**Single-seat ducted-fan multicopter for flight tests**

**Who needs it and why**
- Our flight-control team needs an open, electric, manned multicopter with ducted rotors. It will prove controls and drives in low hover before an enclosed aircraft is designed.
- Equipment will be moved and changed between flights.

**Goals**
- Carry one pilot of 85 kg.
- Hover for three minutes and land with a fifth of the charge left.
- Give a total thrust of at least 1.3 times the take-off weight.
- Keep enough lift for an immediate landing if one motor stops.
- The pilot boards from the front. The first step must not lift a foot higher than 550 mm.
- The pilot, and an observer on a 10 m line, can each stop all motors. One broken wire in the stop circuit may cost one motor at most.

**Constraints**
- Store in a bay 2.7 m square and 1.8 m high.
- Empty mass: 170 kg.
- Anchor a clip-in harness with two lap and two shoulder hooks, for 6 g forward.
- Bear a pilot who stands on the step.
- Allow full-thrust runs tied to the floor with the seat empty.
- Anyone who stumbles against the side must not fall into a blade.
- Batteries charge in place, and come out without removing the seat or rotors.
- Roll by hand on a smooth hall floor. Flights are in dry weather and light wind, from flat ground, with gentle landings.

**Making**
- Two aircraft a year.
- The maker is a prototype workshop for light metal and plastics. It has no moulds or dies, and nobody there is qualified to weld load-bearing aluminium.

---

The brief allows 170 kg empty and 85 kg of pilot. When I add up frame, ducts, drives, batteries and cables I reach 200 kg empty, so I size the drives for 285 kg, or 2,800 N. Hover then takes 350 N from each of eight rotors.

**Eight rotors and a way in**

Four rotors would be simplest, but one stopped motor leaves a corner without lift. Eight ducts side by side, in a three-by-three square with the pilot in the middle, would measure about 2.6 m. They would leave an 850 mm hole for a seat over 1.1 m long, and no way in. I choose four ducts with two counter-rotating propellers each. The lower rotor loses some thrust in the upper one's wake. In return, 630 mm stays open between the front guards for boarding.

If one motor stops, its partner and the four rotors of the two neighbouring ducts can share the load at 466 N each, while the opposite duct gives 466 N in all. That adds up to 2,800 N and balances.

The propellers are 762 mm across in a 770 mm throat, which leaves 4 mm at the tips. I estimate 535 N a rotor at 5,700 rpm and 38 N m, with the tips at 227 m/s. Hover falls to about 4,600 rpm and 25 N m. A direct-drive outrunner rated at 27 N m, with a 40 N m peak, covers both without a gearbox. Two 6004 bearings stand 48 mm apart, and 535 N of thrust is about a tenth of one bearing's static rating. Six M6 screws on a 50 mm circle take the propeller's torque: 40 N m / 0.025 m / 6 = 270 N each.

**Energy, and what may fail**

Hover needs 25 N m × 482 rad/s = 12 kW a motor. At 88.8 V and 85% efficiency that is 160 A. An 11 Ah pack lasts 4.1 minutes, and three minutes use 8 Ah. A common battery would let one short circuit stop everything, so each motor has its own pack, service plug, 400 A fuse, contactor and speed controller. The controllers sit on the arms inside the ducts, where the air cools them.

Two low-voltage channels hold the contactors in. Each runs through its own contacts in the key switch, the ground line and the cockpit button. Each coil has a diode from both channels and its own fuse. An open contact in one channel therefore stops no rotor, and a broken coil lead stops one.

**Carrying the lift without welding**

The frame is 40 × 40 slotted 6063 profile, sawn, drilled in jigs and screwed together. Welded tube would be lighter, but the workshop can't weld it, and slots let the team move equipment. Two levels of rails, 600 mm wide over all, leave a bay for the battery under the seat. A 2 mm aluminium deck closes the frame and separates battery from pilot.

At the rear, one straight 80 × 40 × 3 tube in 6061 joins both ducts, so the bending from the two sides balances within it. A straight beam at the front would cross the pilot's way in. There, two arms of the same tube sweep forward by 42 degrees. They lift against splice bars on top of the rails and press down on a root bar behind. At full thrust a duct lifts 1,070 N, 0.63 m out from the splice. Over the 8.0 cm³ left at a bolt hole that is about 85 MPa, against a yield of 240 MPa. Bushes in the tubes keep the bolts from crushing them.

The arm also tilts by about one degree, which moves the guard's rim some 4 mm toward the seat. The side plate's flange stands 10.6 mm from that rim once its corner is rounded to 20 mm, so a little over 6 mm remains.

Two stays brace the tail: 1,070 N × 0.555 m / 0.22 m = 2.7 kN in each. They pass it to the rails through 12 mm spring pins, so the bolts only clamp.

**Ducts and seat without moulds**

Eight ducts and two seats a year don't justify moulds. I print both in PA12. Each duct has two tiers of eight panels, staggered by half a panel, with 2 mm walls and crossed ribs. Pegs line up the glued seams. Four 20 mm tubes run from the motor plates to saddles between the tiers, and cross pins keep the duct centred round the blades. The arm enters through an arch. A collar fills its edge and is bolted to the arm, 2 mm clear of the panels. Two holes 48 mm wide let the leads through it. Larger windows would save some 0.3 kg in all, but let a hand reach the blades.

The seat is 13 glued sections, split to suit the printer. The skin is 2.5 mm and the bucket 3.5 mm, with ribs that stand on the deck under the sitter and the boarding pilot.

Harness loads are meant to bypass the shell. The lap eyes are bolted to the top rails and the shoulder eyes to a bent 50 × 25 × 3 hoop in 6061-T6. At 6 g each shoulder eye pulls 1,000 N, 0.76 m above the upper clamp. Over 5.0 cm³ that is 150 MPa.

Most flat pieces are laser-cut, and those in 5052 are bent where they need flanges. Motor carriers, caps and shafts are turned, and the bearing seats on the shafts are ground. The power panel is routed from phenolic laminate, since both live leads of every pack pass through it. Stators, magnet rings, propellers, packs, controllers, castors and sticks are bought.

**Cables, assembly and service**

Supply leads are 35 mm². Those to the front run under the low rails and out along the arms. The flight controller stands on soft silicone dampers, and the compass sits on the hoop's crown, away from the supply leads.

The lower frame goes together first, then posts, upper frame, arms and deck. Hoop, power panel, side plates, avionics and seat follow. Motors, struts and duct rings are built onto the arms, then propellers and guards. The battery box slides in last from the left, between the posts. It comes out after eight service plugs, each held by a screw, and four screws of its own. With the plugs out, the packs' sockets are free for the charger.

**Against the brief**

- Thrust: 4,280 N / 2,800 N = 1.5 against 1.3. Met by calculation; to be tested on the tethers.
- Hover: three minutes leave 27% of the charge. Against a fifth, that is only some 18 seconds of hover to spare, at a steady 88.8 V. It isn't shown to be enough: the voltage drops under 160 A, which raises the current, and climb and landing take charge too. This has to be worked out from the packs' discharge curve, and then tested. The 25 N m is close to the rated 27 N m, so motor heat has to be watched.
- One motor out: the lift is there, but 466 N takes about 33 N m, above the rating. The pilot must land at once. Control is to be tested.
- Size: 2,410 × 2,370 × 1,580 mm against 2,700 × 2,700 × 1,800 mm. Met.
- Empty mass: 200 kg against 170 kg. Missed, despite thin walls, bored shafts and windows in the motor plates.
- Boarding: the footrest is 398 mm high, and the foot clears a toe board at 467 mm, against 550 mm allowed. Met. The strength of footrest and seat under 850 N is to be load-tested.
- Harness: missed on all four eyes, the rest to be tested. The hoop holds, with 150 MPa against a yield of 240 MPa, but its feet pull about 2,000 N × 0.76 / 0.225 / 4 = 1.7 kN on each slot nut. The shoulder eyes are pulled across their threads, where they bear only about half of their 140 kg, or 690 N, against 1,000 N. The lap belts rise 203 mm from their eyes to the seat's slots and run 200 mm forward. To hold 1,500 N forward, each pulls 1,500 N × 285 / 200 = 2.1 kN; with eyes only 54 mm behind the slots it would be 5.8 kN. But even along its thread an eye is rated at only 140 kg, or 1,370 N. Slot nuts and new anchors need a pull test before anyone relies on 6 g.
- Tie-down: missed for a rotor that stops. The net lift is 2,320 N on four eyes rated at 140 kg each. I estimate 755 N on the worst one. That holds only if all four are used and the thrust is even: about (1,230 + 810) N × 0.08 m / 0.75 m = 220 N more lift on one side than on the other, which slackens one front eye, takes a rear eye to its rating. If one rotor stops at full thrust, the aircraft tips about the narrow rows of eyes and can load one beyond its rating, so all motors must then be cut at once.
- Stop circuit: to be tested by pulling each wire in turn. The observer's line has its socket, but the line itself still has to be made up. A contact welded shut would disable one way of stopping, so the key switch and the cockpit button force theirs open. The button on the observer's line must do the same.
- Blades: missed for arms and feet. The walls stand between the blades and a body that stumbles against the side, but whether 2 mm of ribbed PA12 keeps it off tips 4 mm away has still to be worked out. They are only 610 mm high, and the guard's spokes above stand about 300 mm apart at the rim. Someone who falls across a duct can put an arm through. Underneath, the ducts are open: a foot can slide under the edge, 200 mm above the floor, and the lower blades turn about 65 mm higher. At the collars a finger still fits in beside the leads, some 60 mm from the blades, so people keep away while the drives are live.
- Batteries: charging in place and removal are met. The packs alone weigh 42 kg, so the aircraft needs a trolley, which isn't in the model yet: narrow enough to stand between the ducts and 200 mm high like the low rails. The box slides out onto it while its wheels are locked. Lifting the box off takes two people.
- Rolling: met on four swivel castors. Standing firm is missed, since the track is narrow. With the wheels trailing inward, 1,960 N × 0.155 / 1.03 = 300 N on a duct's outer rim tips the empty aircraft. With them trailing forward, 1,960 N × 0.19 / 0.995 = 375 N on a rear duct's aft rim tips it backward. With the battery box out, about a fifth less is enough. The castors have no springs, so landings must be gentle.

**What comes next**

None of these changes is in the model below. All five points hold up its release.

1. Put the castors on outriggers, far enough out and aft that the empty aircraft, even without its battery box, stands with the pilot's weight on any rim, however the wheels trail. Design the battery trolley to fit past them.
2. Move the tether eyes out too, spaced and sized for one rotor stopping at full thrust.
3. Replace the harness eyes by steel anchors rated for the belts' pull: 2.1 kN at 45 degrees on each lap one, and 1,000 N forward on each shoulder one.
4. Cover the guards with mesh that keeps hands out and bears a falling person. Put mesh under the ducts too, close the gaps beside the leads in the collars, and stiffen the walls if a stumbling body can push them into the blades. Test that, and the hover time it costs.
5. Ask the buyer whether 200 kg plus these parts will do. Each added kilogram takes about one of the 18 spare seconds.

design.py (build123d, millimetres) builds the pieces and their assembly, and ends with product, the parts list, where each made piece names the folder of its shop programs. Its other words: bodies: what moves as one, the first standing still; joins: how the copies of a body hold; joints: a tree, each at 0 in the pose drawn; holds_by: the pair that keeps a setting, or hand, or load; cables: drawn only; order: each copy with the way it comes from, and how far; show: about six seconds of the product at work; carries: the load of its use; yearly: how many are made in a year; spec: the ratings, loads, sizes and flows of such a product; drives: what moves each axis; tools: tool points with their payload; balances: it walks, flies, swims or balances. Part 1 of 4:

FILE: design.py
"""Single-seat multicopter: four ducts, each with two counter-rotating propellers, on a bolted frame under a printed seat."""

import math
from functools import cache
from itertools import pairwise

from build123d import *


# ---- Layout: x forward, y to the pilot's left, the origin on the floor under the middle of the rotor pattern
DUCT_X, DUCT_Y, MID = 770, 750, 405  # MID: height of the arms and of the split between the duct tiers
SWEEP = 42  # of the front arms
SIDES = (-1, 1)

# ---- Duct, about its axis: +x points away from the arm, z = 0 is the split
THROAT_R, DUCT_R, TIER_H, DUCT_WALL = 385, 425, 205, 2
FLANGE_T, LIP_R, COVE_R = 4, 20, 15
PANELS = 8
PANEL_ANGLE = 360 / PANELS
SEAM_RIB_R, SEAM_RIB_ANGLE = 421, 0.5
SEAM_PEG_D, SEAM_PEG_L, SEAM_PEG_PLAY, SEAM_PEG_R, SEAM_PEG_Z = 5, 3, 0.3, 408, (40, 165)  # they line the panels up for gluing
SEAM_SLOT_L, SEAM_SOCKET_DEPTH = 7, 5  # the socket nearer the split is an upright slot, which takes the scatter of the pegs' distance
CROSS_W, CROSS_H, CROSS_SPAN, CROSS_RISE = 5, 6.5, 264, 160
BOLT_R, BOLT_ANGLE, ACCESS_D = 412, PANEL_ANGLE / 4, 7
STRUT_ANGLES = (56.25, 123.75, -123.75, -56.25)
STRUT_D, STRUT_WALL, STRUT_ROOT, STRUT_END = 20, 2, 72, DUCT_R - 2
SADDLE_W, SADDLE_H, SADDLE_PITCH, SADDLE_RELIEF = 46, 15, 32, 0.4
STRUT_PIN_D, STRUT_PIN_L, STRUT_PIN_R, STRUT_PIN_PLAY = 5, 36, 398, 0.2  # a cross pin in each saddle keeps the duct centred
ARCH_W, ARCH_H = 205, 190
NOTCH_H = 100
COLLAR_WALL, COLLAR_BAND, COLLAR_BOLT, COLLAR_PLAY, COLLAR_GAP = 2.5, 28, (-375, 22), 0.3, 2  # play on the arm, gap to the tiers
SLEEVE_WALL, SLEEVE_X = 5, (-440, -362)
COLLAR_RIB_T, COLLAR_RIB_R = 3, DUCT_R - 1  # two ribs from the sleeve to the rim hold each half off the blade tips, against the duct's suction
COLLAR_WINDOWS = ([(0, 30), (24, 30), (24, 66), (0, 66)], [(0, -30), (0, -58), (24, -58), (24, -30)])  # just for the leads, to keep hands out
GUARD_R, GUARD_IN_R, GUARD_T, GUARD_CLOCK = 435, 402, 12, 7
RIM_WALL, RIM_PAD_ANGLE = 4, 3  # the rim is hollow underneath
SPOKE_T, SPOKE_D = 7, 25
HUB_R, HUB_IN_R, HUB_Z, HUB_T, HUB_SCREW_R = 115, 98, 78, 12, 106
VANES, VANE_TIP_R, VANE_T = 16, 32, 7

# ---- Motor, above its plate
CAN_D, CAN_IN_D, CAN_Z = 160, 150, (17, 68)
CAN_PCD, CAN_SCREWS, CAN_THREAD = 155, 6, 9
STATOR_D, STATOR_BORE, STACK_Z, COIL_Z, AIR_GAP = 140, 60, (20, 56), (15, 61), 0.5
SLOTS, POLES = 24, 28
BEARING_BORE, BEARING_D, BEARING_W, BEARING_Z = 20, 42, 12, (-2, 46)  # ball bearing 6004 to ISO 15
INNER_LAND_D, OUTER_LAND_D = 26, 37
SHIM_BORE, SHIM_T = 30, 0.5  # DIN 988, picked at assembly so that the motor plate just clamps the outer rings
BASE_D, BASE_T, BASE_PCD, BASE_SCREWS = 96, 12, 80, 4
SPIGOT_D, SPIGOT_END, SHOULDER_D, CARRIER_TOP, DOWEL_R = 52, -1.8, 72, 61, 33
CAP_Z, CAP_D, CAP_HUB_D, PROP_Z = (63, 73), 163, 64, 100
CAP_SPOKES, CAP_SPOKE_W, CAP_WINDOW_R, CAP_CORNER_R = 6, 12, (39, 70), 6
SHAFT_D, SHAFT_PRESS_D, PILOT_D, PILOT_H, SHAFT_CAP_T, SHAFT_THREAD = 20.01, 20.04, 25, 10, 5, 17  # k6 in the bearings, s6 in the cap
SHAFT_BORE, SHAFT_BORE_L = 14, 84
PROP_D, PROP_HUB_D, PROP_HUB_T, PROP_PCD, PROP_SCREWS, PROP_THREAD = 762, 70, 24, 50, 6, 19
BLADES = 4
# A blade's radius, chord, pitch angle and thickness
BLADE = [(24, 34, 12, 17), (70, 50, 27, 13), (130, 72, 28, 10), (220, 68, 19, 7), (310, 54, 14, 5), (PROP_D / 2 - 0.6, 34, 12, 3)]
CRUSH_T = 5  # the six screws through this plate carry the propeller's torque either way; the shaft screw carries none
PLATE_T, PLATE_BORE, PLATE_END, PLATE_ARM_W, PLATE_LOBE_W, PLATE_WAIST, PLATE_CORNER_R = 8, 38, 110, 68, 28, 54, 8
MOUNT_R, MOUNT_Y = 97, 23
PLATE_WINDOW, PLATE_WINDOW_X = (48, 24), 76  # one at each end, over the arm
BLOCK_L, BLOCK_W, BLOCK_BORE = 42, 25, STRUT_D + 0.2
LEAD_IN = 0.5
PHASE_Z, PHASE_Y, TERMINAL_R = 8, (-12, 0, 12), 70

# ---- Arms and speed controllers, about the duct's axis
ARM_W, ARM_H, ARM_WALL, ARM_TIP, ARM_ROOT = 80, 40, 3, 112, -940
ARM_BOLT_Y = 24
SMALL_BUSH, LARGE_BUSH, BUSH_PLAY = (10, 7), (14, 9), 0.1  # outside and bore: they keep the bolts from crushing the tubes
ESC_X, ESC_W, ESC_H, ESC_FIN, ESC_LUG, ESC_LUG_T, ESC_BOLT_Y = (-295, -165), 72, 44, 9, 18, 4, 28
LEAD_Y, LEAD_Z, BUS_Z, BUS_PITCH = 13, 46, 58, 5
PLUS, MINUS = 1, -1  # a controller has its plus on its own +y side, a pack on its own +z side
ESC_INLET_D, ESC_INLET_L = {PLUS: 15, MINUS: 13}, 8  # two sizes, so that the plugs cannot be swapped
OUTER_LANE = 54
ARM_LANES = (-OUTER_LANE, -LEAD_Y, LEAD_Y, OUTER_LANE)  # the four supply leads under a front arm

# ---- Frame of light 40 x 40 profile, slot 8
BAR, SLOT_W, SLOT_LIP, SLOT_ROOM, SLOT_DEPTH, CORE_D, END_THREAD = 40, 8.2, 4.3, 20, 12.25, 6.8, 24  # takes the usual slot 8 nuts
LIP_W, PROFILE_WALL, PROFILE_WEB, BAR_CORNER = 14, 1.9, 2.4, 1.5
HALF_W, LOW_Z = 300, 180
RAIL_Y, CROSS_L, POST_L = HALF_W - BAR / 2, 2 * (HALF_W - BAR), MID - LOW_Z - BAR
LOW_TOP, TOP_UNDER, TOP = LOW_Z + BAR / 2, MID - BAR / 2, MID + BAR / 2
LOW_RAIL_X, TOP_RAIL_X = (-308, 750), (-DUCT_X + ARM_W / 2, 260)
POST_X = (-215, 120, 480)
CASTOR_X, CASTOR_Y = (-255, 525), 200
BEARER_X, TOP_CROSS_X = (-150, 55), (-255, -100)
DECK_T, DECK_X = 2, (-380, 500)
DECK_WINDOWS = [((310, 430), (-85, 85)), ((205, 285), (-70, 70))]  # ahead of the battery
DECK = TOP + DECK_T
ROOT_BAR_X, SPLICE_X, SPLICE_T, SPLICE_BOLT_X, BEARER_BOLT_Y = 170, (215, 500), 20, 235, 130
PIN_D, PIN_L, PIN_OFFSET = 6, 60, 15  # in the profile's corner chambers
GUSSET_T, GUSSET_RAIL_X, GUSSET_BEAM_Y, GUSSET_PAIR = 3, (-690, -635), (165, 215), (26, 258)
STAY_T, STAY_W, STAY_ENDS = 10, 24, ((-288, LOW_Z), (-560, MID))
STAY_PIN_D, STAY_PIN_BORE = 12, 7  # spring pins to ISO 8752 take the stays' 2.7 kN in shear; the bolts through them only clamp
SKIN_T, SKIN_BEND_R = 2, 3
CORNER_W, CORNER_PITCH = 36, 38
CHEEK_X, CHEEK_BOTTOM = (LOW_RAIL_X[0], POST_X[0] - BAR / 2), 130
SIDE_X, SIDE_BOTTOM, SIDE_TOP, SIDE_SHOULDER = (POST_X[1] - BAR / 2, 585), 98, 622, (535, 250, 310)
SIDE_FLANGE_Y, SIDE_WINDOW = 352, ((276, 456), (345, 474))
SIDE_FLANGE_R = 20  # the flange's front corner clears the guard's rim, which leans inward as the arm bends under thrust
SIDE_SCREWS = [(POST_X[1], LOW_Z), (POST_X[1], 236), (POST_X[1], 292), (POST_X[1], 348), (POST_X[1], MID), (330, LOW_Z), (205, MID), (POST_X[2], 348)]
ARMING_AT, ARMING_PCD, ARMING_SCREWS, SOCKET_AT, PANEL_HOLE = (260, 258), 90, 6, (318, 220), 22  # 22 mm panel fittings to IEC 60947-5-1
BONDING_AT = (POST_X[1], 112)
FOOTREST_X, FOOTREST_Z, FOOTREST_HALF_W, FOOTREST_T = (630, 740), 395, 262, 3  # 470 mm from the crest of the seat
FOOTREST_HEEL, FOOTREST_LIP, FOOTREST_ANGLE = 35, 80, 60
LEG_W, LEG_Y, LEG_PITCH, LEG_BOLT_Y = 90, (298, 226), 60, 242
WHEEL_D, WHEEL_W, TRAIL = 125, 32, 45
HOOP_D, HOOP_W, HOOP_WALL = 50, 25, 3  # tube, deep fore and aft: its legs yield at 2.4 kN m, or 9 g on the shoulder straps
HOOP_R, HOOP_FOOT, HOOP_TOP, HOOP_LEAN, HOOP_TIE_Z = 75, LOW_Z - BAR / 2, 1410, 3, (650, 950, 1230)
STRAP_SIZE, STRAP_PITCH = (56, 30, 6), 38
LAP_EYE_X = -156  # about as far behind the seat's slot as it lies below it, so that the belt pulls at 45 degrees
TETHER_Y = 80  # the eyes hang under the castor members, where a line to the floor clears wheels and leads
GUIDE_X, GUIDE_T, GUIDE_FOOT, GUIDE_Z, TIE_X, ARM_TIE_X = -440, 24, 6, (305, 474), (-184, -95, 5, 88), (-445, -340)
RAIL_LANES_Y, RAIL_LANES_Z = (RAIL_Y - 7, RAIL_Y + 7), (135, 147)  # the four supply leads under a low rail
TROUGH_X, TROUGH_BORE, TROUGH_WALL, TROUGH_ROOF, TROUGH_SCREW_X, TROUGH_KEY_X = (-350, -195), 27, 2.5, 3, -294, (-250, -235)
LOOM_Y, LOOM_Z = 287, [MID + BUS_Z - BUS_PITCH * k for k in range(5)]  # the signal leads along each edge of the deck
PLUG_T, PLUG_L, PLUG_PLAY = 2, 9, 0.3
PLUG_RIB = 0.03
WASHERS = {"Frame washer": (24, 8.4, 2), "Small washer": (18, 6.4, 1.6), "Castor washer": (20, 10.5, 2)}  # outside, bore, thickness
FRAME_WASHER_T, SMALL_WASHER_T, CASTOR_WASHER_T = (size[2] for size in WASHERS.values())
HOOP_FACE = TOP_CROSS_X[0] - BAR / 2
HOOP_X = HOOP_FACE - HOOP_D / 2
COMB_X, COMB_T, COMB_Z, COMB_SCREWS, CLIP_X = (258, 454), 20, (325, 363), [(318, 334), (394, 334)], (-185, 60)
RADIO_Y, RADIO_T, RADIO_FOOT_T, RADIO_HOLES = 292, 8, 6, ((-30, 92), (30, 92))

# ---- Battery and power panel
PACK_L, PACK_W, PACK_H, POLE_Y, POLE_Z = 280, 120, 85, 46, 14  # over the end cups
CUP_T, CUP_L, CUP_PLAY = 2, 24, 0.25
BOX_X, BOX_T, BOX_BEND_R, BOX_CAP_T, BOX_PLAY = (POST_X[0] + POST_X[1]) / 2, 1.5, 1.5, 15, 1
FOAM_T, FOAM_GAP, FOAM_W = 3, 2, 20  # squeezed by a third between the cups and the box
BOX_IN = (PACK_L + BOX_PLAY, 4 * PACK_W + 2 * FOAM_GAP, 2 * PACK_H + FOAM_GAP)
VENT, VENTS_Y, TRAY_SLOT = (150, 10), (-PACK_W, 0, PACK_W), (54, 26)
BOX_HALF = BOX_IN[1] / 2 + BOX_CAP_T
BOX_RECESS, BOX_TAB_X, BOX_TAB_W = (246, 132, 9), [x - BOX_X for x in BEARER_X], 24
RUNNER_T, HANDLE = 2, (150, 20, 12, 35)  # the runners lift the box over the cable ties; the handle's length, height, thickness and reach
BOX_Z = LOW_TOP + RUNNER_T
BOX_SCREW_X, BOX_SCREW_Z = (-80, 80), (35, 140)  # those in the lid pass beside the lap bolts as the box slides in
CELLS = [(PACK_W * (k - 1.5), BOX_Z + BOX_T + PACK_H * (row + 0.5)) for row in (0, 1) for k in range(4)]
POWER_X, POWER_T, POWER_SIZE, POWER_SCREW_Z, LEAD_SLOT = CHEEK_X[1], 10, (596, 179), (230, 355), (46, 18)
CONTACTOR_D, CONTACTOR_L, CONTACTOR_PITCH, CONTACTOR_FOOT, CONTACTOR_INSET, STUD_L = 48, 58, 62, 6, 3, 26
FUSE_SIZE, SLEEVE_D = (22, 16, 12), 10.3  # SLEEVE_D: of the insulating nut, which keeps lug and fuse off the stud
LUG_T, LUG_L, LUG_OFFSET, LUG_ANGLE, BOOT_STRETCH = 2.5, 22, 17, 24, 0.06
SOCKET_DEPTH, SERVICE_L, SERVICE_EAR, SERVICE_EAR_T, PILOT_Y = 10, 55, 32, 4, 4.5  # a pack's socket and its service plug
POWER_D, PHASE_D, SIGNAL_D, PILOT_LEAD_D = 11, 9, 4, 3  # 35 and 25 square mm in silicone; shielded signal cable; coil and pack data leads
COIL_BOARD_SIZE, COIL_SPACER_H, COIL_WAY_D, COIL_REACH = (188, 56), 6, 16, 28  # COIL_REACH: of the leads over the board
COIL_BOARD_HOLES = [(x, y) for x in (-88, 0, 88) for y in (-22, 22)]
COIL_OUTPUT_X, COIL_OUTPUT_Y, COIL_FEED = (14, 33, 52, 71), 16, (85, -8)  # on each half of the board

# ---- Avionics, in two channels
TRAY_AT, TRAY_SIZE, TRAY_T = (370, 0), (170, 220), 3
DAMPER_D, DAMPER_H, DAMPER_STUD = 10, 15, 10  # soft, so that the tray rings well below the rotors' speed
DAMPERS = [(x, y) for x in (-73, 73) for y in (-98, 98)]
TRAY_TOP = DECK + DAMPER_H + TRAY_T
CONTROLLER_SIZE, CONTROLLER_PITCH, PORT_PITCH = (130, 56, 24), 144, 14
PORTS = ["rear upper", "rear lower", "aerial", "packs", "front upper", "front lower", "supply", "stick", "display"]  # a row on each side, from aft
RECEIVER_D, RECEIVER_H, RECEIVER_PITCH, AERIAL_T = 48, 16, 62, 6
BOARD_Y, BOARD_SIZE, BOARD_T, SPACER_H = 68, (70, 110), 1.6, 10
BOARD_HOLES = [(x, y) for x in (-30, 30) for y in (-50, 50)]
PLUGS = {"battery": (10, -46), "charge": (-12, -46), "arming": (24, -26), "ground": (24, -4), "cockpit": (24, 18), "coils": (-24, 28), "controller": (-24, -10)}
AUX_AT, AUX_SIZE, AUX_PITCH = (395, 165), (90, 56, 48), 104
SWITCH_HOLE, FEED_HOLE, DATA_HOLE = (370, 123), (-213, 150), (-336, 210)  # in the deck, on each side

# ---- Seat, in the aircraft's coordinates
SEAT_WALL, BUCKET_WALL = 2.5, 3.5  # the bucket bears the pilot
SEAT_RIB_H, SEAT_RIB_T, SEAT_FLANGE_T = 12, 3, 5
HIP_RIBS_X = (-180, -140, -100)  # under the sitter, they stand on the deck
CALF_RIBS_Y, CALF_RIB_T = (60, 160), 4  # under the ramp that the pilot boards over, they stand on the deck above the front bearer
CALF_RIB = [(283, 575), (350, 555), (464, 490), (464, DECK), (DECK_X[1], DECK), (608, 440)]  # the lower edge clears the avionics' leads
BACK_RIBS_Z = (851, 936)  # behind the small of the back
WALL_TOP, HULL_BASE = 762, 400
HULL = [(-490, 520, 170, 225), (-455, 600, 215, 275), (-400, 675, 262, 318), (-340, 728, 293, 345), (-260, WALL_TOP, 312, 356), (-150, WALL_TOP, 319, 358),
        (0, WALL_TOP, 320, 356),
        (150, WALL_TOP, 320, 342), (300, WALL_TOP, 320, 332), (500, WALL_TOP, 320, 330), (545, 752, 319, 329), (580, 716, 317, 326), (602, 660, 312, 321),
        (610, 600, 308, 316)]  # x, top, half width at the top and at the base
BACK = [(HULL_BASE, -590, -190, -70, 272), (590, -516, -200, -92, 272), (660, -478, -203, -102, 270), (720, -447, -206, -114, 268),
        (780, -426, -210, -128, 263), (970, -394, -228, -190, 243),
        (1130, -372, -246, -226, 229), (1195, -366, -251, -234, 214), (1232, -365, -253, -242, 160), (1268, -365, -254, -248, 122),
        (1400, -365, -256, -251, 114), (1480, -362, -261, -257, 105),
        (1540, -350, -270, -267, 84), (1580, -332, -286, -284, 44)]  # z, rear, backrest, front of the bolsters, half width
PAN = [(-230, DECK + 17), (10, DECK + 17), (290, 636), (660, 427)]  # the floor of the bucket rises under the thighs and falls under the calves
PAN_BEND_R, PAN_CREST_R, PAN_HALF_W, PAN_COVE_R = 160, 110, 256, 28
# The lower edge of the skirt from the side, and the edge of its flange from above
HEM, HEM_Z = [(-560, 648), (-457, 566), (-348, 515), (-244, 489), (-150, 483), (-68, 486), (25, 507), (141, 574), (240, 618), (310, 626)], 626
BRIM = [(-546, 0), (-543, 130), (-528, 230), (-457, 330), (-348, 374), (-244, 378), (-68, 378), (141, 366), (300, 357), (480, 356), (575, 352)]
NOSE = (614, 318)
SCOOP, SCOOP_FLOOR = [(-90, 535), (262, 652), (-90, 696)], (307, 0.1)
SEAMS_X, SEAMS_Z = (-250, -36, 281), (767, 1020, 1268)  # the seams at x = -250, z = 1020 and y = 0 suit the printer
SHOULDER_SLOT, LAP_SLOT = (90, 1164, 62, 18, 25), (44, 649, 104, 14, -12)  # place, height, length, width, slope
BELT_NOTCH = ((SEAMS_X[1] - 4, SEAMS_X[1] + 4), (-275, -265), (525, 611))  # lets the lap belt past the ribs at that seam
HAND_HOLE = (62, 84, 90)  # in the rear skin, to reach a shoulder eye: place, width, height
BRACKET_T, BRACKET_W, BRACKET_TOP, BRACKET_Y = 4, 60, 480, (268, 376)
SEAT_BOLTS = [(-348, 362, BRACKET_TOP, 528), (-68, 362, BRACKET_TOP, 494), (330, 341, SIDE_TOP, 633), (565, 339, SIDE_TOP, 633)]  # x, y, underside and top of the boss
PAN_BOLT = (TOP_CROSS_X[1], 130)
STICK_AT, STICK_PIVOT, BUTTON_Z, BUTTON_Y, PAD_T = (441, 289, WALL_TOP + 2), 30, 728, 325, 9
PEG_D, PEG_L, PEG_X = 4, 5, 20  # keeps a stick's base from turning
DISPLAY_AT, DISPLAY_D, DISPLAY_LEAN, DISPLAY_WAY, SHELF_W, SHELF_T = (420, -226, 705), 56, 45, 40, 64, 6  # inside the right wall

CLEAR = {3: 3.4, 4: 4.5, 5: 5.5, 6: 6.6, 8: 9, 10: 10.5}
TAP_DRILL = {3: 2.5, 4: 3.3, 5: 4.2, 6: 5, 8: CORE_D}
PILOT_4_8, PILOT_4_2, PILOT_2_9 = 3.7, 3.2, 2.3  # for tapping screws
UP = (Align.CENTER, Align.CENTER, Align.MIN)


# ---- Helpers
def polar(r, angle):
    return r * math.cos(math.radians(angle)), r * math.sin(math.radians(angle))


def circle_of(d, count, start=0):
    return [polar(d / 2, start + 360 * k / count) for k in range(count)]


def facing(point, way, along=None):
    return Plane(point, x_dir=along, z_dir=way).location


def block(xs, ys, zs):
    return Solid.make_box(abs(xs[1] - xs[0]), abs(ys[1] - ys[0]), abs(zs[1] - zs[0]), Plane((min(xs), min(ys), min(zs))))


def rod(d, start, way, length):
    return Solid.make_cylinder(d / 2, length, Plane(start, z_dir=way))


def outline(points, radius=0, plane=Plane.XY):
    """A polygon on a plane, with rounded corners."""
    face = Face(Wire.make_polygon([(u, v, 0) for u, v in points]))
    if face.normal_at().Z < 0:
        face = Face(Wire.make_polygon([(u, v, 0) for u, v in reversed(points)]))
    return plane * (face.fillet_2d(radius, face.vertices()) if radius else face)


def turned(points):
    """A half section (radius, height), to be revolved about z."""
    return outline(points, plane=Plane.XZ)


def drill(points, d, plane=Plane.XY):
    """Through holes square to a plane, in the piece that is being built."""
    add([rod(d, plane.from_local_coords((u, v, -1000)), plane.z_dir, 2000) for u, v in points], mode=Mode.SUBTRACT)


def mirrored(part):
    with BuildPart() as other:
        add(part.mirror(Plane.XZ))
    return other.part


def ring(outer_d, inner_d, z0, z1, lead=0.0):
    """The half section of a ring, with its edges broken."""
    a, b = inner_d / 2, outer_d / 2
    if not lead:
        return turned([(a, z0), (b, z0), (b, z1), (a, z1)])
    return turned([(a + lead, z0), (b - lead, z0), (b, z0 + lead), (b, z1 - lead), (b - lead, z1), (a + lead, z1), (a, z1 - lead), (a, z0 + lead)])


# ---- Duct
@cache
def tier_section(hollow):
    """The half section of a tier: the whole envelope, or the wall with its two flanges."""
    wall_r, lip_z, lip_x = THROAT_R + DUCT_WALL, TIER_H - LIP_R, THROAT_R + LIP_R
    with BuildSketch(Plane.XZ) as section:
        with BuildLine():
            Polyline((THROAT_R, lip_z), (THROAT_R, 0), (DUCT_R, 0), (DUCT_R, TIER_H), (lip_x, TIER_H))
            RadiusArc((THROAT_R, lip_z), (lip_x, TIER_H), LIP_R)
        make_face()
        if hollow:
            under, back_r = TIER_H - FLANGE_T, LIP_R - DUCT_WALL
            with BuildLine():
                Polyline((wall_r + COVE_R, FLANGE_T), (DUCT_R + 1, FLANGE_T), (DUCT_R + 1, under), (lip_x, under))
                RadiusArc((wall_r, under - back_r), (lip_x, under), back_r)
                Line((wall_r, under - back_r), (wall_r, FLANGE_T + COVE_R))
                RadiusArc((wall_r + COVE_R, FLANGE_T), (wall_r, FLANGE_T + COVE_R), COVE_R)
            make_face(mode=Mode.SUBTRACT)
    return section.sketch.face()


def sector(section, start, angle):
    return Solid.revolve(section, angle, Axis.Z).rotate(Axis.Z, start)


def opening(half_w, height, heading=180):
    """The arch over the arm, as a bar that runs outward through the wall."""
    oval = Face(Wire(Edge.make_ellipse(half_w, height, Plane.YZ.offset(200))))
    return Solid.extrude(oval, (300, 0, 0)).rotate(Axis.Z, heading)


@cache
def ribbed_panel():
    half = PANEL_ANGLE / 2
    seam = (tier_section(False) & ring(2 * SEAM_RIB_R, 0, -1, TIER_H + 1)).faces()[0]
    with BuildSketch(Plane.YZ.offset(THROAT_R - 40)) as cross, Locations((0, TIER_H / 2)):
        for way in SIDES:
            Rectangle(math.hypot(CROSS_SPAN, CROSS_RISE), CROSS_W, rotation=way * math.degrees(math.atan2(CROSS_RISE, CROSS_SPAN)))
    band = sector(ring(2 * (THROAT_R + DUCT_WALL + CROSS_H), 2 * THROAT_R + 2, 0, TIER_H), -half, PANEL_ANGLE)
    with BuildPart() as panel:
        add(sector(tier_section(True), -half, PANEL_ANGLE))
        add([sector(seam, start, SEAM_RIB_ANGLE) for start in (-half, half - SEAM_RIB_ANGLE)])
        add(Solid.extrude(cross.sketch.face(), (60, 0, 0)) & band)
        guard_screws = [polar(BOLT_R, way * GUARD_CLOCK) for way in SIDES]
        with Locations(*[(x, y, TIER_H - 16) for x, y in guard_screws]):
            Cylinder(6, 14, align=UP)
        drill(guard_screws, PILOT_4_8)
        pegs, sockets = ([facing((*polar(SEAM_PEG_R, way * half), z), (*polar(1, way * half + 90), 0), (0, 0, 1)) for z in SEAM_PEG_Z] for way in (1, -1))
        for peg in pegs:
            add(rod(SEAM_PEG_D, (0, 0, -1), (0, 0, 1), SEAM_PEG_L + 1 - LEAD_IN).moved(peg))
            add(Solid.make_cone(SEAM_PEG_D / 2, SEAM_PEG_D / 2 - LEAD_IN, LEAD_IN, Plane.XY.offset(SEAM_PEG_L - LEAD_IN)).moved(peg))
        with BuildSketch(Plane(sockets[0])):
            SlotOverall(SEAM_SLOT_L, SEAM_PEG_D + SEAM_PEG_PLAY)
        with BuildSketch(Plane(sockets[1])):
            Circle((SEAM_PEG_D + SEAM_PEG_PLAY) / 2)
        extrude(amount=SEAM_SOCKET_DEPTH, both=True, mode=Mode.SUBTRACT)
    return panel.part


def saddle_bolts(angle):
    x, y = polar(BOLT_R, angle)
    return [(x + dx, y + dy) for dx, dy in (polar(SADDLE_PITCH / 2, angle + way * 90) for way in SIDES)]


def duct_panel(strut=0, arch=None, bolts=SIDES):
    """An eighth of a tier. strut: the side of its strut saddle; arch: height and heading of the opening for the arm."""
    with BuildPart() as panel:
        add(ribbed_panel())
        holes = [polar(BOLT_R, way * BOLT_ANGLE) for way in bolts if way != strut]
        if strut:
            angle = strut * BOLT_ANGLE
            add(block((THROAT_R + 1, DUCT_R - 1), (-SADDLE_W / 2, SADDLE_W / 2), (1, SADDLE_H)).rotate(Axis.Z, angle))
            add(block((THROAT_R - 9, DUCT_R + 9), (-SADDLE_W / 2 - 4, SADDLE_W / 2 + 4), (-1, SADDLE_RELIEF)).rotate(Axis.Z, angle), mode=Mode.SUBTRACT)
            add(rod(STRUT_D, (0, 0, 0), (*polar(1, angle), 0), DUCT_R + 9), mode=Mode.SUBTRACT)
            groove = rod(STRUT_PIN_D + STRUT_PIN_PLAY, (STRUT_PIN_R, -STRUT_PIN_L / 2 - 1, 0), (0, 1, 0), STRUT_PIN_L + 2)
            add(groove.rotate(Axis.Z, angle), mode=Mode.SUBTRACT)
            holes += saddle_bolts(angle)
        if arch:
            height, heading = arch
            add(opening(ARCH_W + FLANGE_T, height + FLANGE_T, heading) & sector(tier_section(False), -PANEL_ANGLE / 2, PANEL_ANGLE))
            add(opening(ARCH_W, height, heading), mode=Mode.SUBTRACT)
        for x, y in holes:  # each bolt has an access hole in the far flange
            add([rod(CLEAR[5], (x, y, -1), (0, 0, 1), SADDLE_H + 2), rod(ACCESS_D, (x, y, TIER_H - 9), (0, 0, 1), 10)], mode=Mode.SUBTRACT)
    return panel.part


def make_plain_panel():
    return duct_panel()


def make_strut_panel_left():
    return duct_panel(strut=1)


def make_strut_panel_right():
    return duct_panel(strut=-1)


def make_shoulder_panel_left():
    return duct_panel(strut=-1, arch=(ARCH_H, PANEL_ANGLE))


def make_shoulder_panel_right():
    return duct_panel(strut=1, arch=(ARCH_H, -PANEL_ANGLE))


def make_arch_panel():
    return duct_panel(arch=(ARCH_H, 0), bolts=())


def make_notch_panel_left():
    return duct_panel(arch=(NOTCH_H, -PANEL_ANGLE / 2), bolts=(1,))


def make_notch_panel_right():
    return duct_panel(arch=(NOTCH_H, PANEL_ANGLE / 2), bolts=(-1,))


def collar_bar(inset, edge, r0, r1):
    """One side of the opening, less an inset, between two radii."""
    with BuildSketch(Plane.YZ.offset(-200)) as shape:
        for height, way in ((ARCH_H, 1), (NOTCH_H, -1)):
            add(Face(Wire(Edge.make_ellipse(ARCH_W - inset, height - inset))) & outline([(edge, 0), (300, 0), (300, way * 300), (edge, way * 300)]))
    return Solid.extrude(shape.sketch.face(), (-300, 0, 0)) & sector(ring(2 * r1, 2 * r0, -TIER_H, TIER_H), 120, 120)


@cache
def make_collar_left():
    """Half of the frame that fills the arch. It is glued to the other half and bolted to the arm, and stands clear of the tiers."""
    web_r, sleeve_z = THROAT_R + 1, ARM_H / 2 + SLEEVE_WALL
    with BuildPart() as collar:
        add(collar_bar(COLLAR_GAP, 0, web_r, DUCT_R))
        add(collar_bar(COLLAR_GAP + COLLAR_WALL, COLLAR_WALL, web_r + COLLAR_WALL, DUCT_R - COLLAR_WALL), mode=Mode.SUBTRACT)
        add(collar_bar(COLLAR_BAND, COLLAR_WALL, web_r + COLLAR_WALL + 1, DUCT_R + 5), mode=Mode.SUBTRACT)
        for window in COLLAR_WINDOWS:
            extrude(outline([(y or -20, z) for y, z in window], 8, Plane.YZ), amount=-500, mode=Mode.SUBTRACT)
        add(block(SLEEVE_X, (0, ARM_W / 2 + SLEEVE_WALL), (-sleeve_z, sleeve_z)))
        span = collar_bar(COLLAR_GAP + 1, ARM_W / 2 + 1, web_r + 1, COLLAR_RIB_R)
        for way in SIDES:
            add(span & block((-500, 0), (0, ARCH_W), (way * sleeve_z, way * (sleeve_z - COLLAR_RIB_T))))
        add(block((-500, 0), (-1, ARM_W / 2 + COLLAR_PLAY), (-ARM_H / 2 - COLLAR_PLAY, ARM_H / 2 + COLLAR_PLAY)), mode=Mode.SUBTRACT)
        add(rod(CLEAR[6], (*COLLAR_BOLT, -ARM_H), (0, 0, 1), 2 * ARM_H), mode=Mode.SUBTRACT)
    return collar.part


def make_collar_right():
    return mirrored(make_collar_left())


def make_guard_sector():
    """An eighth of the rim with its arched spoke; z = 0 is the duct's top."""
    root, foot, top = HUB_IN_R, GUARD_IN_R + 4, HUB_Z + HUB_T - 3
    with BuildPart() as guard:
        add(sector(outline([(GUARD_IN_R, 0), (GUARD_R, 0), (GUARD_R, GUARD_T), (GUARD_IN_R, GUARD_T)], 3, Plane.XZ), -PANEL_ANGLE / 2, PANEL_ANGLE))
        channel, span = ring(2 * (GUARD_R - RIM_WALL), 2 * (GUARD_IN_R + RIM_WALL), -1, GUARD_T - 3), PANEL_ANGLE / 2 - RIM_PAD_ANGLE - 1
        add([sector(channel, start, span) for start in (RIM_PAD_ANGLE, -RIM_PAD_ANGLE - span)], mode=Mode.SUBTRACT)
        with BuildSketch(Plane.XZ):
            with BuildLine():
                Polyline((root + 8, top - SPOKE_D), (root + 8, HUB_Z), (HUB_R + 0.4, HUB_Z), (HUB_R + 0.4, top))
                ThreePointArc((HUB_R + 0.4, top), (260, 66), (foot + 3, GUARD_T - 1))
                Polyline((foot + 3, GUARD_T - 1), (foot + 3, 1), (foot - 22, 1))
                ThreePointArc((foot - 22, 1), (260, 66 - SPOKE_D), (root + 8, top - SPOKE_D))
            make_face()
        extrude(amount=SPOKE_T / 2, both=True)
        with Locations((HUB_SCREW_R, 0, HUB_Z - 18)):
            Cylinder(7, 18, align=UP)
        drill([(HUB_SCREW_R, 0)], PILOT_4_8)
        drill([(BOLT_R, 0)], CLEAR[5])
    return guard.part


def make_guard_hub():
    """A ring of swept vanes round an open centre."""
    with BuildPart() as hub:
        revolve(outline([(HUB_IN_R, 0), (HUB_R, 0), (HUB_R, HUB_T), (HUB_IN_R, HUB_T)], 2, Plane.XZ), Axis.Z)
        with BuildSketch(Plane.XY.offset(HUB_T - VANE_T - 2)), PolarLocations(0, VANES):
            add(outline([polar(VANE_TIP_R, -2), polar(62, 5), polar(HUB_IN_R + 3, 16), polar(HUB_IN_R + 3, 24), polar(62, 17), polar(VANE_TIP_R, 2)]))
        extrude(amount=VANE_T)
        drill(circle_of(2 * HUB_SCREW_R, PANELS), CLEAR[5])
    return hub.part


def make_strut():
    with BuildPart() as strut:
        with BuildSketch(Plane.YZ.offset(STRUT_ROOT)):
            Circle(STRUT_D / 2)
            Circle(STRUT_D / 2 - STRUT_WALL, mode=Mode.SUBTRACT)
        extrude(amount=STRUT_END - STRUT_ROOT)
        drill([(MOUNT_R, 0)], CLEAR[6])
        drill([(STRUT_PIN_R, 0)], STRUT_PIN_D, Plane.XZ)
    return strut.part


def make_strut_block():
    with BuildPart() as socket:
        add(block((STRUT_ROOT, STRUT_ROOT + BLOCK_L), (-BLOCK_W / 2, BLOCK_W / 2), (-ARM_H / 2, ARM_H / 2)))
        drill([(0, 0)], BLOCK_BORE, Plane.YZ)
        with Locations(Plane.YZ.offset(STRUT_ROOT + BLOCK_L - 1)):
            Cone(BLOCK_BORE / 2, BLOCK_BORE / 2 + 1, 1, align=UP, mode=Mode.SUBTRACT)
        drill([(MOUNT_R, 0)], CLEAR[6])
    return socket.part


# ---- Seat: one skin, open underneath, printed in sections that are glued on inner ribs
def evenly(rows, count):
    """Rows at even steps, on curves that pass through the given ones and never overshoot them."""
    steps = [math.hypot(b[0] - a[0], max(abs(v - u) for u, v in zip(a[1:], b[1:]))) for a, b in pairwise(rows)]
    rates = [[(v - u) / h for u, v in zip(a, b)] for (a, b), h in zip(pairwise(rows), steps)]
    slopes = [rates[0], *([2 * p * q / (p + q) if p * q > 0 else 0 for p, q in zip(a, b)] for a, b in pairwise(rates)), rates[-1]]
    out = []
    for i in range(count):
        s, k = i * sum(steps) / (count - 1), 0
        while k < len(steps) - 1 and s > steps[k]:
            s, k = s - steps[k], k + 1
        t, h = s / steps[k], steps[k]
        out.append([(1 + 2 * t) * (1 - t) ** 2 * a + t * (1 - t) ** 2 * h * p + t * t * (3 - 2 * t) * b + t * t * (t - 1) * h * q
                    for a, b, p, q in zip(rows[k], rows[k + 1], slopes[k], slopes[k + 1])])
    return out


def edge_normals(corners):
    return [Vector(a.Y - b.Y, b.X - a.X).normalized() for a, b in pairwise(corners + corners[:1])]


def inset(corners, depths):
    """An anticlockwise polygon with each edge moved inward by its own depth."""
    normals, out = edge_normals(corners), []
    for k, corner in enumerate(corners):
        m, n, a, b = normals[k - 1], normals[k], depths[k - 1], depths[k]
        cross = m.X * n.Y - m.Y * n.X
        out.append(corner + Vector(a * n.Y - b * m.Y, b * m.X - a * n.X) / cross)
    return out


def blended(corners, reach):
    """A closed wire round a polygon whose corners are blended over that reach."""
    bends = []
    for k, corner in enumerate(corners):
        ways = [other - corner for other in (corners[k - 1], corners[(k + 1) % len(corners)])]
        before, after = (corner + way.normalized() * (reach * way.length / math.hypot(way.length, reach / 0.46)) for way in ways)
        bends.append((before, corner, after))
    return Wire([edge for bend, following in pairwise(bends + bends[:1]) for edge in (Edge.make_bezier(*bend), Edge.make_line(bend[2], following[0]))])


def lofted(stations, polygons, plane, reach, wall, rib):
    """A smooth solid through polygons along a plane's normal, or the room inside its wall and ribs."""
    wires = []
    for k, corners in enumerate(polygons):
        i, j = max(k - 1, 0), min(k + 1, len(polygons) - 1)
        slopes = [(b - a).dot(n) / (stations[j] - stations[i]) for a, b, n in zip(polygons[i], polygons[j], edge_normals(corners))]
        inner = inset(corners, [wall * math.hypot(1, slope) + rib for slope in slopes])
        wires.append(plane.offset(stations[k]) * blended(inner, max(reach - wall - rib, 6)))
    return Solid.make_loft(wires)


def hull(wall, rib):
    rows = evenly(HULL, 36)
    base = HULL_BASE - 6 * wall - 2 * rib
    polygons = [[Vector(-low, base), Vector(low, base), Vector(high, top), Vector(-high, top)] for _, top, high, low in rows]
    return lofted([row[0] for row in rows], polygons, Plane.YZ, 24, wall, rib)


def backrest(wall, rib):
    rows, polygons = evenly(BACK, 40), []
    rows = [row for row in rows if row[0] < SEAMS_Z[2] + 80] if rib else rows
    rows[-1][0] -= wall
    for _, rear, face, bolster, w in rows:
        half = [(bolster + 0.02 * w if rib else face, 0.5 * w), (bolster, 0.8 * w), (bolster - 0.03 * w, w), (rear + 0.17 * w, w), (rear, 0.7 * w)]
        half = [(face, w), *half[3:]] if rib else half
        polygons.append([Vector(x, -y) for x, y in reversed(half)] + [Vector(x, y) for x, y in half])
    return lofted([row[0] for row in rows], polygons, Plane.XY, 36, wall, rib)


def cockpit(grow):
    """The bucket, or the bucket with a wall round it."""
    x0, x3 = PAN[0][0], PAN[-1][0]
    floor = inset([Vector(p) for p in (*PAN, (x3, 900), (x0, 900))], [-grow] * 3 + [0] * 3)
    with BuildPart() as room:
        with BuildSketch(Plane.XZ) as side:
            add(outline([(p.X, p.Y) for p in floor]))
            fillet(side.vertices().sort_by_distance(floor[1])[0], PAN_BEND_R + grow)
            fillet(side.vertices().sort_by_distance(floor[2])[0], PAN_CREST_R - grow)
        extrude(amount=PAN_HALF_W + grow, both=True)
        fillet([e for e in room.edges() if abs(e.center().Y) > PAN_HALF_W - 1 and x0 + 1 < e.center().X < x3 - 1 and e.center().Z < 800], PAN_COVE_R + grow)
        flare, lip = PAN_HALF_W + grow, WALL_TOP - 9 - 0.4 * grow
        extrude(outline([(-flare + 5, lip - 5), (flare - 5, lip - 5), (flare + 14, lip + 14), (-flare - 14, lip + 14)], plane=Plane.YZ.offset(-160)),
                amount=x3 + 150)
    return room.part


def scoop(grow):
    """The wedge-shaped dent in the right wall."""
    depth, lean = SCOOP_FLOOR
    tip_x, tip_z = SCOOP[1]
    floor = Plane((tip_x, -depth + grow, tip_z), x_dir=(1, lean, 0), z_dir=(lean, -1, lean))
    corners = [Vector(x - tip_x, z - tip_z) for x, z in SCOOP]
    wires = [floor.offset(rise) * blended(inset(corners, [-0.8 * rise - grow] * 3), 30) for rise in (0, 30)]
    return Solid.make_loft(wires, ruled=True)


def below_hem(lift):
    with BuildSketch(Plane.XZ.offset(-500)) as side:
        with BuildLine():
            Spline(*[(x, z + lift) for x, z in HEM], tangents=[(1, -0.85), (1, 0)])
            Polyline((HEM[-1][0], HEM_Z + lift), (700, HEM_Z + lift), (700, 300), (-700, 300), (-700, HEM[0][1] + lift), (HEM[0][0], HEM[0][1] + lift))
        make_face()
    return Solid.extrude(side.sketch.face(), (0, -1000, 0))


def seat_body(wall=0.0, bucket=0.0, rib=0.0):
    with BuildPart() as body:
        add(hull(wall, rib))
        add(cockpit(bucket + rib), mode=Mode.SUBTRACT)
        add([scoop(wall + rib), scoop(wall + rib).mirror(Plane.XZ)], mode=Mode.SUBTRACT)
        add(backrest(wall, rib))
    return body.part


@cache
def seat_bodies():
    """The seat as a solid with its flange, the room inside its skin, and the room inside its ribs."""
    with BuildPart() as brim:
        with BuildSketch(Plane.XY.offset(HULL_BASE)):
            with BuildLine():
                Spline(*[(x, -y) for x, y in BRIM[:0:-1]], *BRIM)
                for way in SIDES:
                    RadiusArc((BRIM[-1][0], way * BRIM[-1][1]), (NOSE[0], way * NOSE[1]), way * 42)
                Line((NOSE[0], -NOSE[1]), NOSE)
            make_face()
        extrude(amount=300)
        add(below_hem(SEAT_FLANGE_T), mode=Mode.INTERSECT)
        add(block((PAN[0][0] - 30, NOSE[0] - 60), (-PAN_HALF_W - 30, PAN_HALF_W + 30), (300, 800)), mode=Mode.SUBTRACT)
        add(block((0, PAN[-1][0]), (-PAN_HALF_W - BUCKET_WALL / 2, PAN_HALF_W + BUCKET_WALL / 2), (300, 800)), mode=Mode.SUBTRACT)
    bucket = block((PAN[0][0] - 10, PAN[-1][0]), (-PAN_HALF_W - 22, PAN_HALF_W + 22), (DECK, 800))
    with BuildPart() as solid:
        add(seat_body())
        add(brim.part)
        add(below_hem(0) - bucket, mode=Mode.SUBTRACT)
    return solid.part, seat_body(SEAT_WALL, BUCKET_WALL), seat_body(SEAT_WALL, BUCKET_WALL, SEAT_RIB_H)


def seat_section(xs, ys, zs, ribs=True):
    """What lies in that box, with a rib at each cut and a double one at each further place along x or z."""
    solid, room, core = seat_bodies()
    with BuildPart() as section:
        add(solid & block((xs[0], xs[-1]), ys, (zs[0], zs[-1])))
        for bay in pairwise(xs):
            for storey in pairwise(zs):
                add(room & block(*[(a + SEAT_RIB_T, b - SEAT_RIB_T) for a, b in (bay, ys, storey)]), mode=Mode.SUBTRACT)
        if ribs:
            add(core, mode=Mode.SUBTRACT)
    return section.part


def tub_section(k):
    """The right half of the k-th section of the tub, from the tail, with its bolt bosses."""
    xs = (-700, *SEAMS_X, 700)[k:k + 2]
    with BuildPart() as section:
        add(seat_section((xs[0], *(x for x in HIP_RIBS_X if xs[0] < x < xs[1]), xs[1]), (-500, 0), (300, SEAMS_Z[0])))
        if SEAMS_X[1] in xs:
            add(block(*BELT_NOTCH), mode=Mode.SUBTRACT)
        for x, y, under, top in SEAT_BOLTS:
            if xs[0] < x < xs[1]:
                add(rod(20, (x, -y, under), (0, 0, 1), top - under))
                add([rod(CLEAR[6], (x, -y, under - 1), (0, 0, 1), 60), rod(14, (x, -y, top), (0, 0, 1), 30)], mode=Mode.SUBTRACT)
    return section.part


@cache
def make_tail_right():
    return tub_section(0)


@cache
def make_hip_right():
    x, y = PAN_BOLT
    with BuildPart() as hip:
        add(tub_section(1))
        add(rod(44, (x, -y, DECK), (0, 0, 1), PAN[0][1] - DECK - 1))
        add(rod(CLEAR[6], (x, -y, DECK - 1), (0, 0, 1), 30), mode=Mode.SUBTRACT)
    return hip.part


@cache
def make_thigh_right():
    x, z, length, width, slope = LAP_SLOT
    with BuildPart() as thigh:
        add(tub_section(2))
        with BuildSketch(Plane.XZ.offset(PAN_HALF_W - 5)), Locations((x, z)):
            SlotOverall(length, width, rotation=slope)
        extrude(amount=14, mode=Mode.SUBTRACT)
    return thigh.part


@cache
def knee():
    x, y, z = STICK_AT
    with BuildPart() as section:
        add(tub_section(3))
        side = [*CALF_RIB, (CALF_RIB[-1][0], PAN[2][1]), (CALF_RIB[0][0], PAN[2][1])]
        for rib_y in CALF_RIBS_Y:
            rib = Solid.extrude(outline(side, plane=Plane.XZ.offset(rib_y + CALF_RIB_T / 2)), (0, CALF_RIB_T, 0))
            add(rib - cockpit(BUCKET_WALL / 2))
        add(rod(56, (x, -y, z - PAD_T), (0, 0, 1), PAD_T))
        add([rod(PANEL_HOLE + 0.6, (x, -y, z - 20), (0, 0, 1), 30), rod(PEG_D + 0.6, (x + PEG_X, -y, z), (0, 0, -1), PEG_L + 1)], mode=Mode.SUBTRACT)
    return section.part


DISPLAY = Pos(*DISPLAY_AT) * Rot(Y=-DISPLAY_LEAN) * Rot(Z=-90)


def make_knee_right():
    """With the pad for the cut-off button, and a shelf that turns the display toward the pilot."""
    with BuildPart() as section:
        add(knee())
        with BuildSketch(Plane(DISPLAY)) as shelf:
            Rectangle(SHELF_W, SHELF_W)
            fillet(shelf.vertices().group_by(Axis.X)[0], SHELF_W / 3)
            Circle(PANEL_HOLE / 2 + 0.3, mode=Mode.SUBTRACT)
        extrude(amount=-SHELF_T)
        add(rod(8, (SHELF_W / 4, 0, -DISPLAY_WAY), (1, 0, 0), SHELF_W / 3).moved(DISPLAY), mode=Mode.SUBTRACT)
        add(rod(46, (STICK_AT[0], -BUTTON_Y, BUTTON_Z), (0, 1, 0), PAD_T))
        add(rod(PANEL_HOLE + 0.6, (STICK_AT[0], -BUTTON_Y - 5, BUTTON_Z), (0, 1, 0), 25), mode=Mode.SUBTRACT)
    return section.part


@cache
def make_lower_back_right():
    return seat_section((-700, 0), (-500, 0), (SEAMS_Z[0], *BACK_RIBS_Z, SEAMS_Z[1]))


@cache
def make_upper_back_right():
    y, z, length, width, slope = SHOULDER_SLOT
    with BuildPart() as back:
        add(seat_section((-700, 0), (-500, 0), SEAMS_Z[1:]))
        with BuildSketch(Plane.YZ.offset(-270)), Locations((-y, z)):
            SlotOverall(length, width, rotation=slope)
        extrude(amount=60, mode=Mode.SUBTRACT)
        with BuildSketch(Plane.YZ.offset(HOOP_X - HOOP_D / 2)), Locations((-HAND_HOLE[0], z)):
            RectangleRounded(*HAND_HOLE[1:], 25)
        extrude(amount=-80, mode=Mode.SUBTRACT)
    return back.part


def make_headrest():
    """The hoop, with the satellite receiver and its lead, passes through a slot in its floor, and backs it up."""
    with BuildPart() as head:
        add(seat_section((-700, 0), (-500, 500), (SEAMS_Z[2], 1700), ribs=False))
        with BuildSketch(Plane.XY.offset(SEAMS_Z[2] - 1)), Locations((HOOP_FACE + 0.5, 0)):
            RectangleRounded(HOOP_D + 15, 2 * hoop_y(SEAMS_Z[2]) + HOOP_W + 12, 3, align=(Align.MAX, Align.CENTER))
        extrude(amount=SEAT_RIB_T + 2, mode=Mode.SUBTRACT)
    return head.part


def make_tail_left():
    return mirrored(make_tail_right())


def make_hip_left():
    return mirrored(make_hip_right())


def make_thigh_left():
    return mirrored(make_thigh_right())


def make_knee_left():
    return mirrored(knee())


def make_lower_back_left():
    return mirrored(make_lower_back_right())


def make_upper_back_left():
    return mirrored(make_upper_back_right())


def hoop_y(z):
    """Half the distance between the hoop's legs at that height."""
    lean = math.radians(HOOP_LEAN)
    return HOOP_R / math.cos(lean) + (HOOP_TOP - z) * math.tan(lean)


# ---- Motor: an outrunner built round a bought stator and magnet ring; z = 0 is the face of its plate
BASE_HOLES = circle_of(BASE_PCD, BASE_SCREWS, 45)
PROP_HOLES = circle_of(PROP_PCD, PROP_SCREWS)
CAN_HOLES = circle_of(CAN_PCD, CAN_SCREWS)
ARM_MOUNTS = [(i * MOUNT_R, j * MOUNT_Y) for i in SIDES for j in SIDES]
MOUNT_HOLES = ARM_MOUNTS + [polar(MOUNT_R, angle) for angle in STRUT_ANGLES]
BEARING_TOP = BEARING_Z[1] + BEARING_W
SEAT_D, CAP_SPIGOT_D, SPIGOT_SEAT_D = STATOR_BORE - 0.05, CAN_IN_D - 0.1, SPIGOT_D + 0.1  # a bond line and two slip fits
SHAFT_END, DOWEL_DEPTH, SINK_D = BEARING_Z[0] + 0.5, 6, 13.5  # SINK_D: for ISO 10642 M6


def countersink(x, y, z):
    """For an M6 head that comes from below."""
    return Solid.make_cone(SINK_D / 2, CLEAR[6] / 2, (SINK_D - CLEAR[6]) / 2, Plane((x, y, z)))


def make_motor_plate():
    with BuildPart() as plate:
        with BuildSketch(Plane.XY.offset(-PLATE_T)) as star:
            Rectangle(2 * PLATE_END, PLATE_ARM_W)
            Rectangle(PLATE_ARM_W - 8, 2 * PLATE_WAIST)
            for angle in STRUT_ANGLES[:2]:
                Rectangle(2 * PLATE_END, PLATE_LOBE_W, rotation=angle)
            fillet(star.vertices(), PLATE_CORNER_R)
            with Locations(*[(way * PLATE_WINDOW_X, 0) for way in SIDES]):
                SlotOverall(*PLATE_WINDOW, mode=Mode.SUBTRACT)
        extrude(amount=PLATE_T)
        drill([(0, 0)], PLATE_BORE)
        add(rod(SPIGOT_SEAT_D, (0, 0, BEARING_Z[0]), (0, 0, 1), 5), mode=Mode.SUBTRACT)
        add(Solid.make_cone(SPIGOT_SEAT_D / 2, SPIGOT_SEAT_D / 2 + LEAD_IN, LEAD_IN, Plane.XY.offset(-LEAD_IN)), mode=Mode.SUBTRACT)
        drill(MOUNT_HOLES + BASE_HOLES, CLEAR[6])
        add([countersink(x, y, -PLATE_T) for x, y in BASE_HOLES], mode=Mode.SUBTRACT)
    return plate.part


LIP_Z = BEARING_TOP + SHIM_T
CARRIER_BORE = [(BEARING_D / 2 + 0.5, SPIGOT_END), (BEARING_D / 2, SPIGOT_END + 0.5), (BEARING_D / 2, LIP_Z), (OUTER_LAND_D / 2, LIP_Z),
                (OUTER_LAND_D / 2, CARRIER_TOP)]
CARRIER_FOOT = [(SPIGOT_D / 2 - 0.3, SPIGOT_END), (SPIGOT_D / 2, SPIGOT_END + 0.3), (SPIGOT_D / 2, 0), (BASE_D / 2 - 0.5, 0), (BASE_D / 2, 0.5),
                (BASE_D / 2, BASE_T)]
CARRIER_NECK = [(SEAT_D / 2 - 1, CARRIER_TOP), (SEAT_D / 2, CARRIER_TOP - 1), (SEAT_D / 2, STACK_Z[0]), (SHOULDER_D / 2, STACK_Z[0]), (SHOULDER_D / 2, BASE_T)]


def make_stator_carrier():
    with BuildPart() as carrier:
        revolve(turned(CARRIER_BORE + CARRIER_NECK + CARRIER_FOOT[::-1]), Axis.Z)
        drill(BASE_HOLES, 6)
        add(rod(3, (DOWEL_R, 0, STACK_Z[0]), (0, 0, -1), DOWEL_DEPTH), mode=Mode.SUBTRACT)
    return carrier.part

CAP_BORE = [(BEARING_BORE / 2 + 0.3, BEARING_TOP), (BEARING_BORE / 2, BEARING_TOP + 0.3), (BEARING_BORE / 2, PROP_Z - 0.5), (BEARING_BORE / 2 + 0.5, PROP_Z)]
CAP_UNDER = [(INNER_LAND_D / 2, BEARING_TOP), (INNER_LAND_D / 2, CAP_Z[0]), (CAP_SPIGOT_D / 2 - 0.5, CAP_Z[0]), (CAP_SPIGOT_D / 2, CAP_Z[0] + 0.5),
             (CAP_SPIGOT_D / 2, CAN_Z[1]), (CAP_D / 2, CAN_Z[1])]
CAP_OVER = [(CAP_HUB_D / 2 - 0.5, PROP_Z), (CAP_HUB_D / 2, PROP_Z - 0.5), (CAP_HUB_D / 2, CAP_Z[1] + 2), (CAP_HUB_D / 2 + 2, CAP_Z[1]),
            (CAP_D / 2 - 0.3, CAP_Z[1]), (CAP_D / 2, CAP_Z[1] - 0.3)]


def cap_windows():
    with BuildSketch() as windows:
        Circle(CAP_WINDOW_R[1])
        Circle(CAP_WINDOW_R[0], mode=Mode.SUBTRACT)
        for k in range(CAP_SPOKES // 2):
            Rectangle(CAN_D, CAP_SPOKE_W, rotation=360 * k / CAP_SPOKES, mode=Mode.SUBTRACT)
        fillet(windows.vertices(), CAP_CORNER_R)
    return windows.sketch


def make_rotor_cap():
    """Its spigot centres the magnet ring, and six screws through its rim carry the ring and its torque."""
    with BuildPart() as cap:
        revolve(turned(CAP_BORE + CAP_OVER + CAP_UNDER[::-1]), Axis.Z)
        extrude(cap_windows(), amount=PROP_Z, dir=(0, 0, 1), mode=Mode.SUBTRACT)
        for d, depth in ((6, PROP_THREAD), (TAP_DRILL[6], PROP_THREAD + 3)):
            add([rod(d, (x, y, PROP_Z), (0, 0, -1), depth) for x, y in PROP_HOLES], mode=Mode.SUBTRACT)
        drill(CAN_HOLES, CLEAR[3])
    return cap.part


HEAD_R = PILOT_D / 2 - 0.01  # the head pilots the propeller
SHAFT_OUTLINE = [(SHAFT_D / 2 - 0.5, SHAFT_END), (SHAFT_D / 2, SHAFT_END + 1), (SHAFT_D / 2, CAP_Z[1]), (SHAFT_PRESS_D / 2, CAP_Z[1] + 1),
                 (SHAFT_PRESS_D / 2, PROP_Z),
                 (HEAD_R, PROP_Z), (HEAD_R, PROP_Z + PILOT_H - 1), (HEAD_R - 1, PROP_Z + PILOT_H)]


def make_motor_shaft():
    with BuildPart() as shaft:
        revolve(turned([(0, SHAFT_END), *SHAFT_OUTLINE, (0, PROP_Z + PILOT_H)]), Axis.Z)
        for d, depth in ((6, SHAFT_THREAD), (TAP_DRILL[6], SHAFT_THREAD + 3)):
            add(rod(d, (0, 0, SHAFT_END), (0, 0, 1), depth), mode=Mode.SUBTRACT)
        add(Solid.make_cone(4, 3, 1, Plane((0, 0, SHAFT_END))), mode=Mode.SUBTRACT)
        add(rod(SHAFT_BORE, (0, 0, PROP_Z + PILOT_H), (0, 0, -1), SHAFT_BORE_L), mode=Mode.SUBTRACT)
    return shaft.part


def make_shaft_cap():
    """Its screw, set with thread locker, clamps inner rings, spacer and rotor cap against the shaft's head."""
    with BuildPart() as cap:
        revolve(ring(INNER_LAND_D, CLEAR[6], 0, SHAFT_CAP_T), Axis.Z)
        add(countersink(0, 0, 0), mode=Mode.SUBTRACT)
    return cap.part


SPACER_L = BEARING_Z[1] - BEARING_Z[0] - BEARING_W
INNER_SPACER, OUTER_SPACER = (INNER_LAND_D, BEARING_BORE + 0.2), (BEARING_D - 0.2, OUTER_LAND_D)


def make_inner_spacer():
    with BuildPart() as spacer:
        revolve(ring(*INNER_SPACER, 0, SPACER_L, 0.3), Axis.Z)
    return spacer.part


def make_outer_spacer():
    with BuildPart() as spacer:
        revolve(ring(*OUTER_SPACER, 0, SPACER_L, 0.3), Axis.Z)
    return spacer.part


def make_bearing_shim():
    with BuildPart() as shim:
        revolve(ring(BEARING_D - 0.2, SHIM_BORE, 0, SHIM_T), Axis.Z)
    return shim.part


def make_crush_plate():
    with BuildPart() as plate:
        Cylinder(PROP_HUB_D / 2, CRUSH_T, align=UP)
        drill([(0, 0)], PILOT_D)
        drill(PROP_HOLES, CLEAR[6])
    return plate.part


def make_stator():
    with BuildPart() as stator:
        with BuildSketch(Plane.XY.offset(STACK_Z[0])):
            Circle(STATOR_D / 2)
            Circle(STATOR_BORE / 2, mode=Mode.SUBTRACT)
            with PolarLocations(STATOR_D / 2, SLOTS, 180 / SLOTS):
                Rectangle(10, 3, mode=Mode.SUBTRACT)
        extrude(amount=STACK_Z[1] - STACK_Z[0])
        with BuildSketch(Plane.XY.offset(COIL_Z[0])), PolarLocations(0, SLOTS):
            add(outline([(41, -4.5), (64, -7), (64, 7), (41, 4.5)]))
        extrude(amount=COIL_Z[1] - COIL_Z[0])
        add(block((-TERMINAL_R, -52), (-19, 19), (2, COIL_Z[0] + 1)))
        add(Solid.make_cone(STATOR_BORE / 2 + LEAD_IN, STATOR_BORE / 2, LEAD_IN, Plane.XY.offset(STACK_Z[0])), mode=Mode.SUBTRACT)
        add(rod(3.1, (DOWEL_R, 0, STACK_Z[0]), (0, 0, 1), 6), mode=Mode.SUBTRACT)
    return stator.part


def make_magnet_ring():
    with BuildPart() as can:
        revolve(ring(CAN_D, CAN_IN_D, *CAN_Z, 0.4), Axis.Z)
        with BuildSketch(Plane.XY.offset(STACK_Z[0])), PolarLocations(STATOR_D / 2 + AIR_GAP, POLES):
            Rectangle(6, 12, align=(Align.MIN, Align.CENTER))
        extrude(amount=STACK_Z[1] - STACK_Z[0])
        add([rod(3, (x, y, CAN_Z[1]), (0, 0, -1), CAN_THREAD) for x, y in CAN_HOLES], mode=Mode.SUBTRACT)
    return can.part


def make_inner_ring():
    with BuildPart() as race:
        revolve(ring(27, BEARING_BORE, 0, BEARING_W), Axis.Z)
    return race.part


def make_outer_ring():
    with BuildPart() as race:
        revolve(ring(BEARING_D, 27.6, 0, BEARING_W), Axis.Z)
    return race.part


def aerofoil(radius, chord, pitch, thick):
    plane = Plane.YZ.offset(radius).rotated((pitch, 0, 0))
    nose, tail = (0.42 * chord, 0), (-0.58 * chord, 0)
    back = [nose, (0.36 * chord, 0.36 * thick), (0.12 * chord, 0.62 * thick), (-0.25 * chord, 0.42 * thick), tail]
    belly = [tail, (-0.25 * chord, -0.2 * thick), (0.12 * chord, -0.38 * thick), (0.36 * chord, -0.26 * thick), nose]
    return Wire([Edge.make_spline([plane.from_local_coords(p) for p in side]) for side in (back, belly)])


@cache
def make_propeller_ccw():
    blade = Solid.make_loft([aerofoil(*row) for row in BLADE])
    with BuildPart() as propeller:
        Cylinder(PROP_HUB_D / 2, PROP_HUB_T)
        add([blade.rotate(Axis.Z, 360 * k / BLADES) for k in range(BLADES)])
        drill([(0, 0)], PILOT_D)
        drill(PROP_HOLES, CLEAR[6])
    return propeller.part
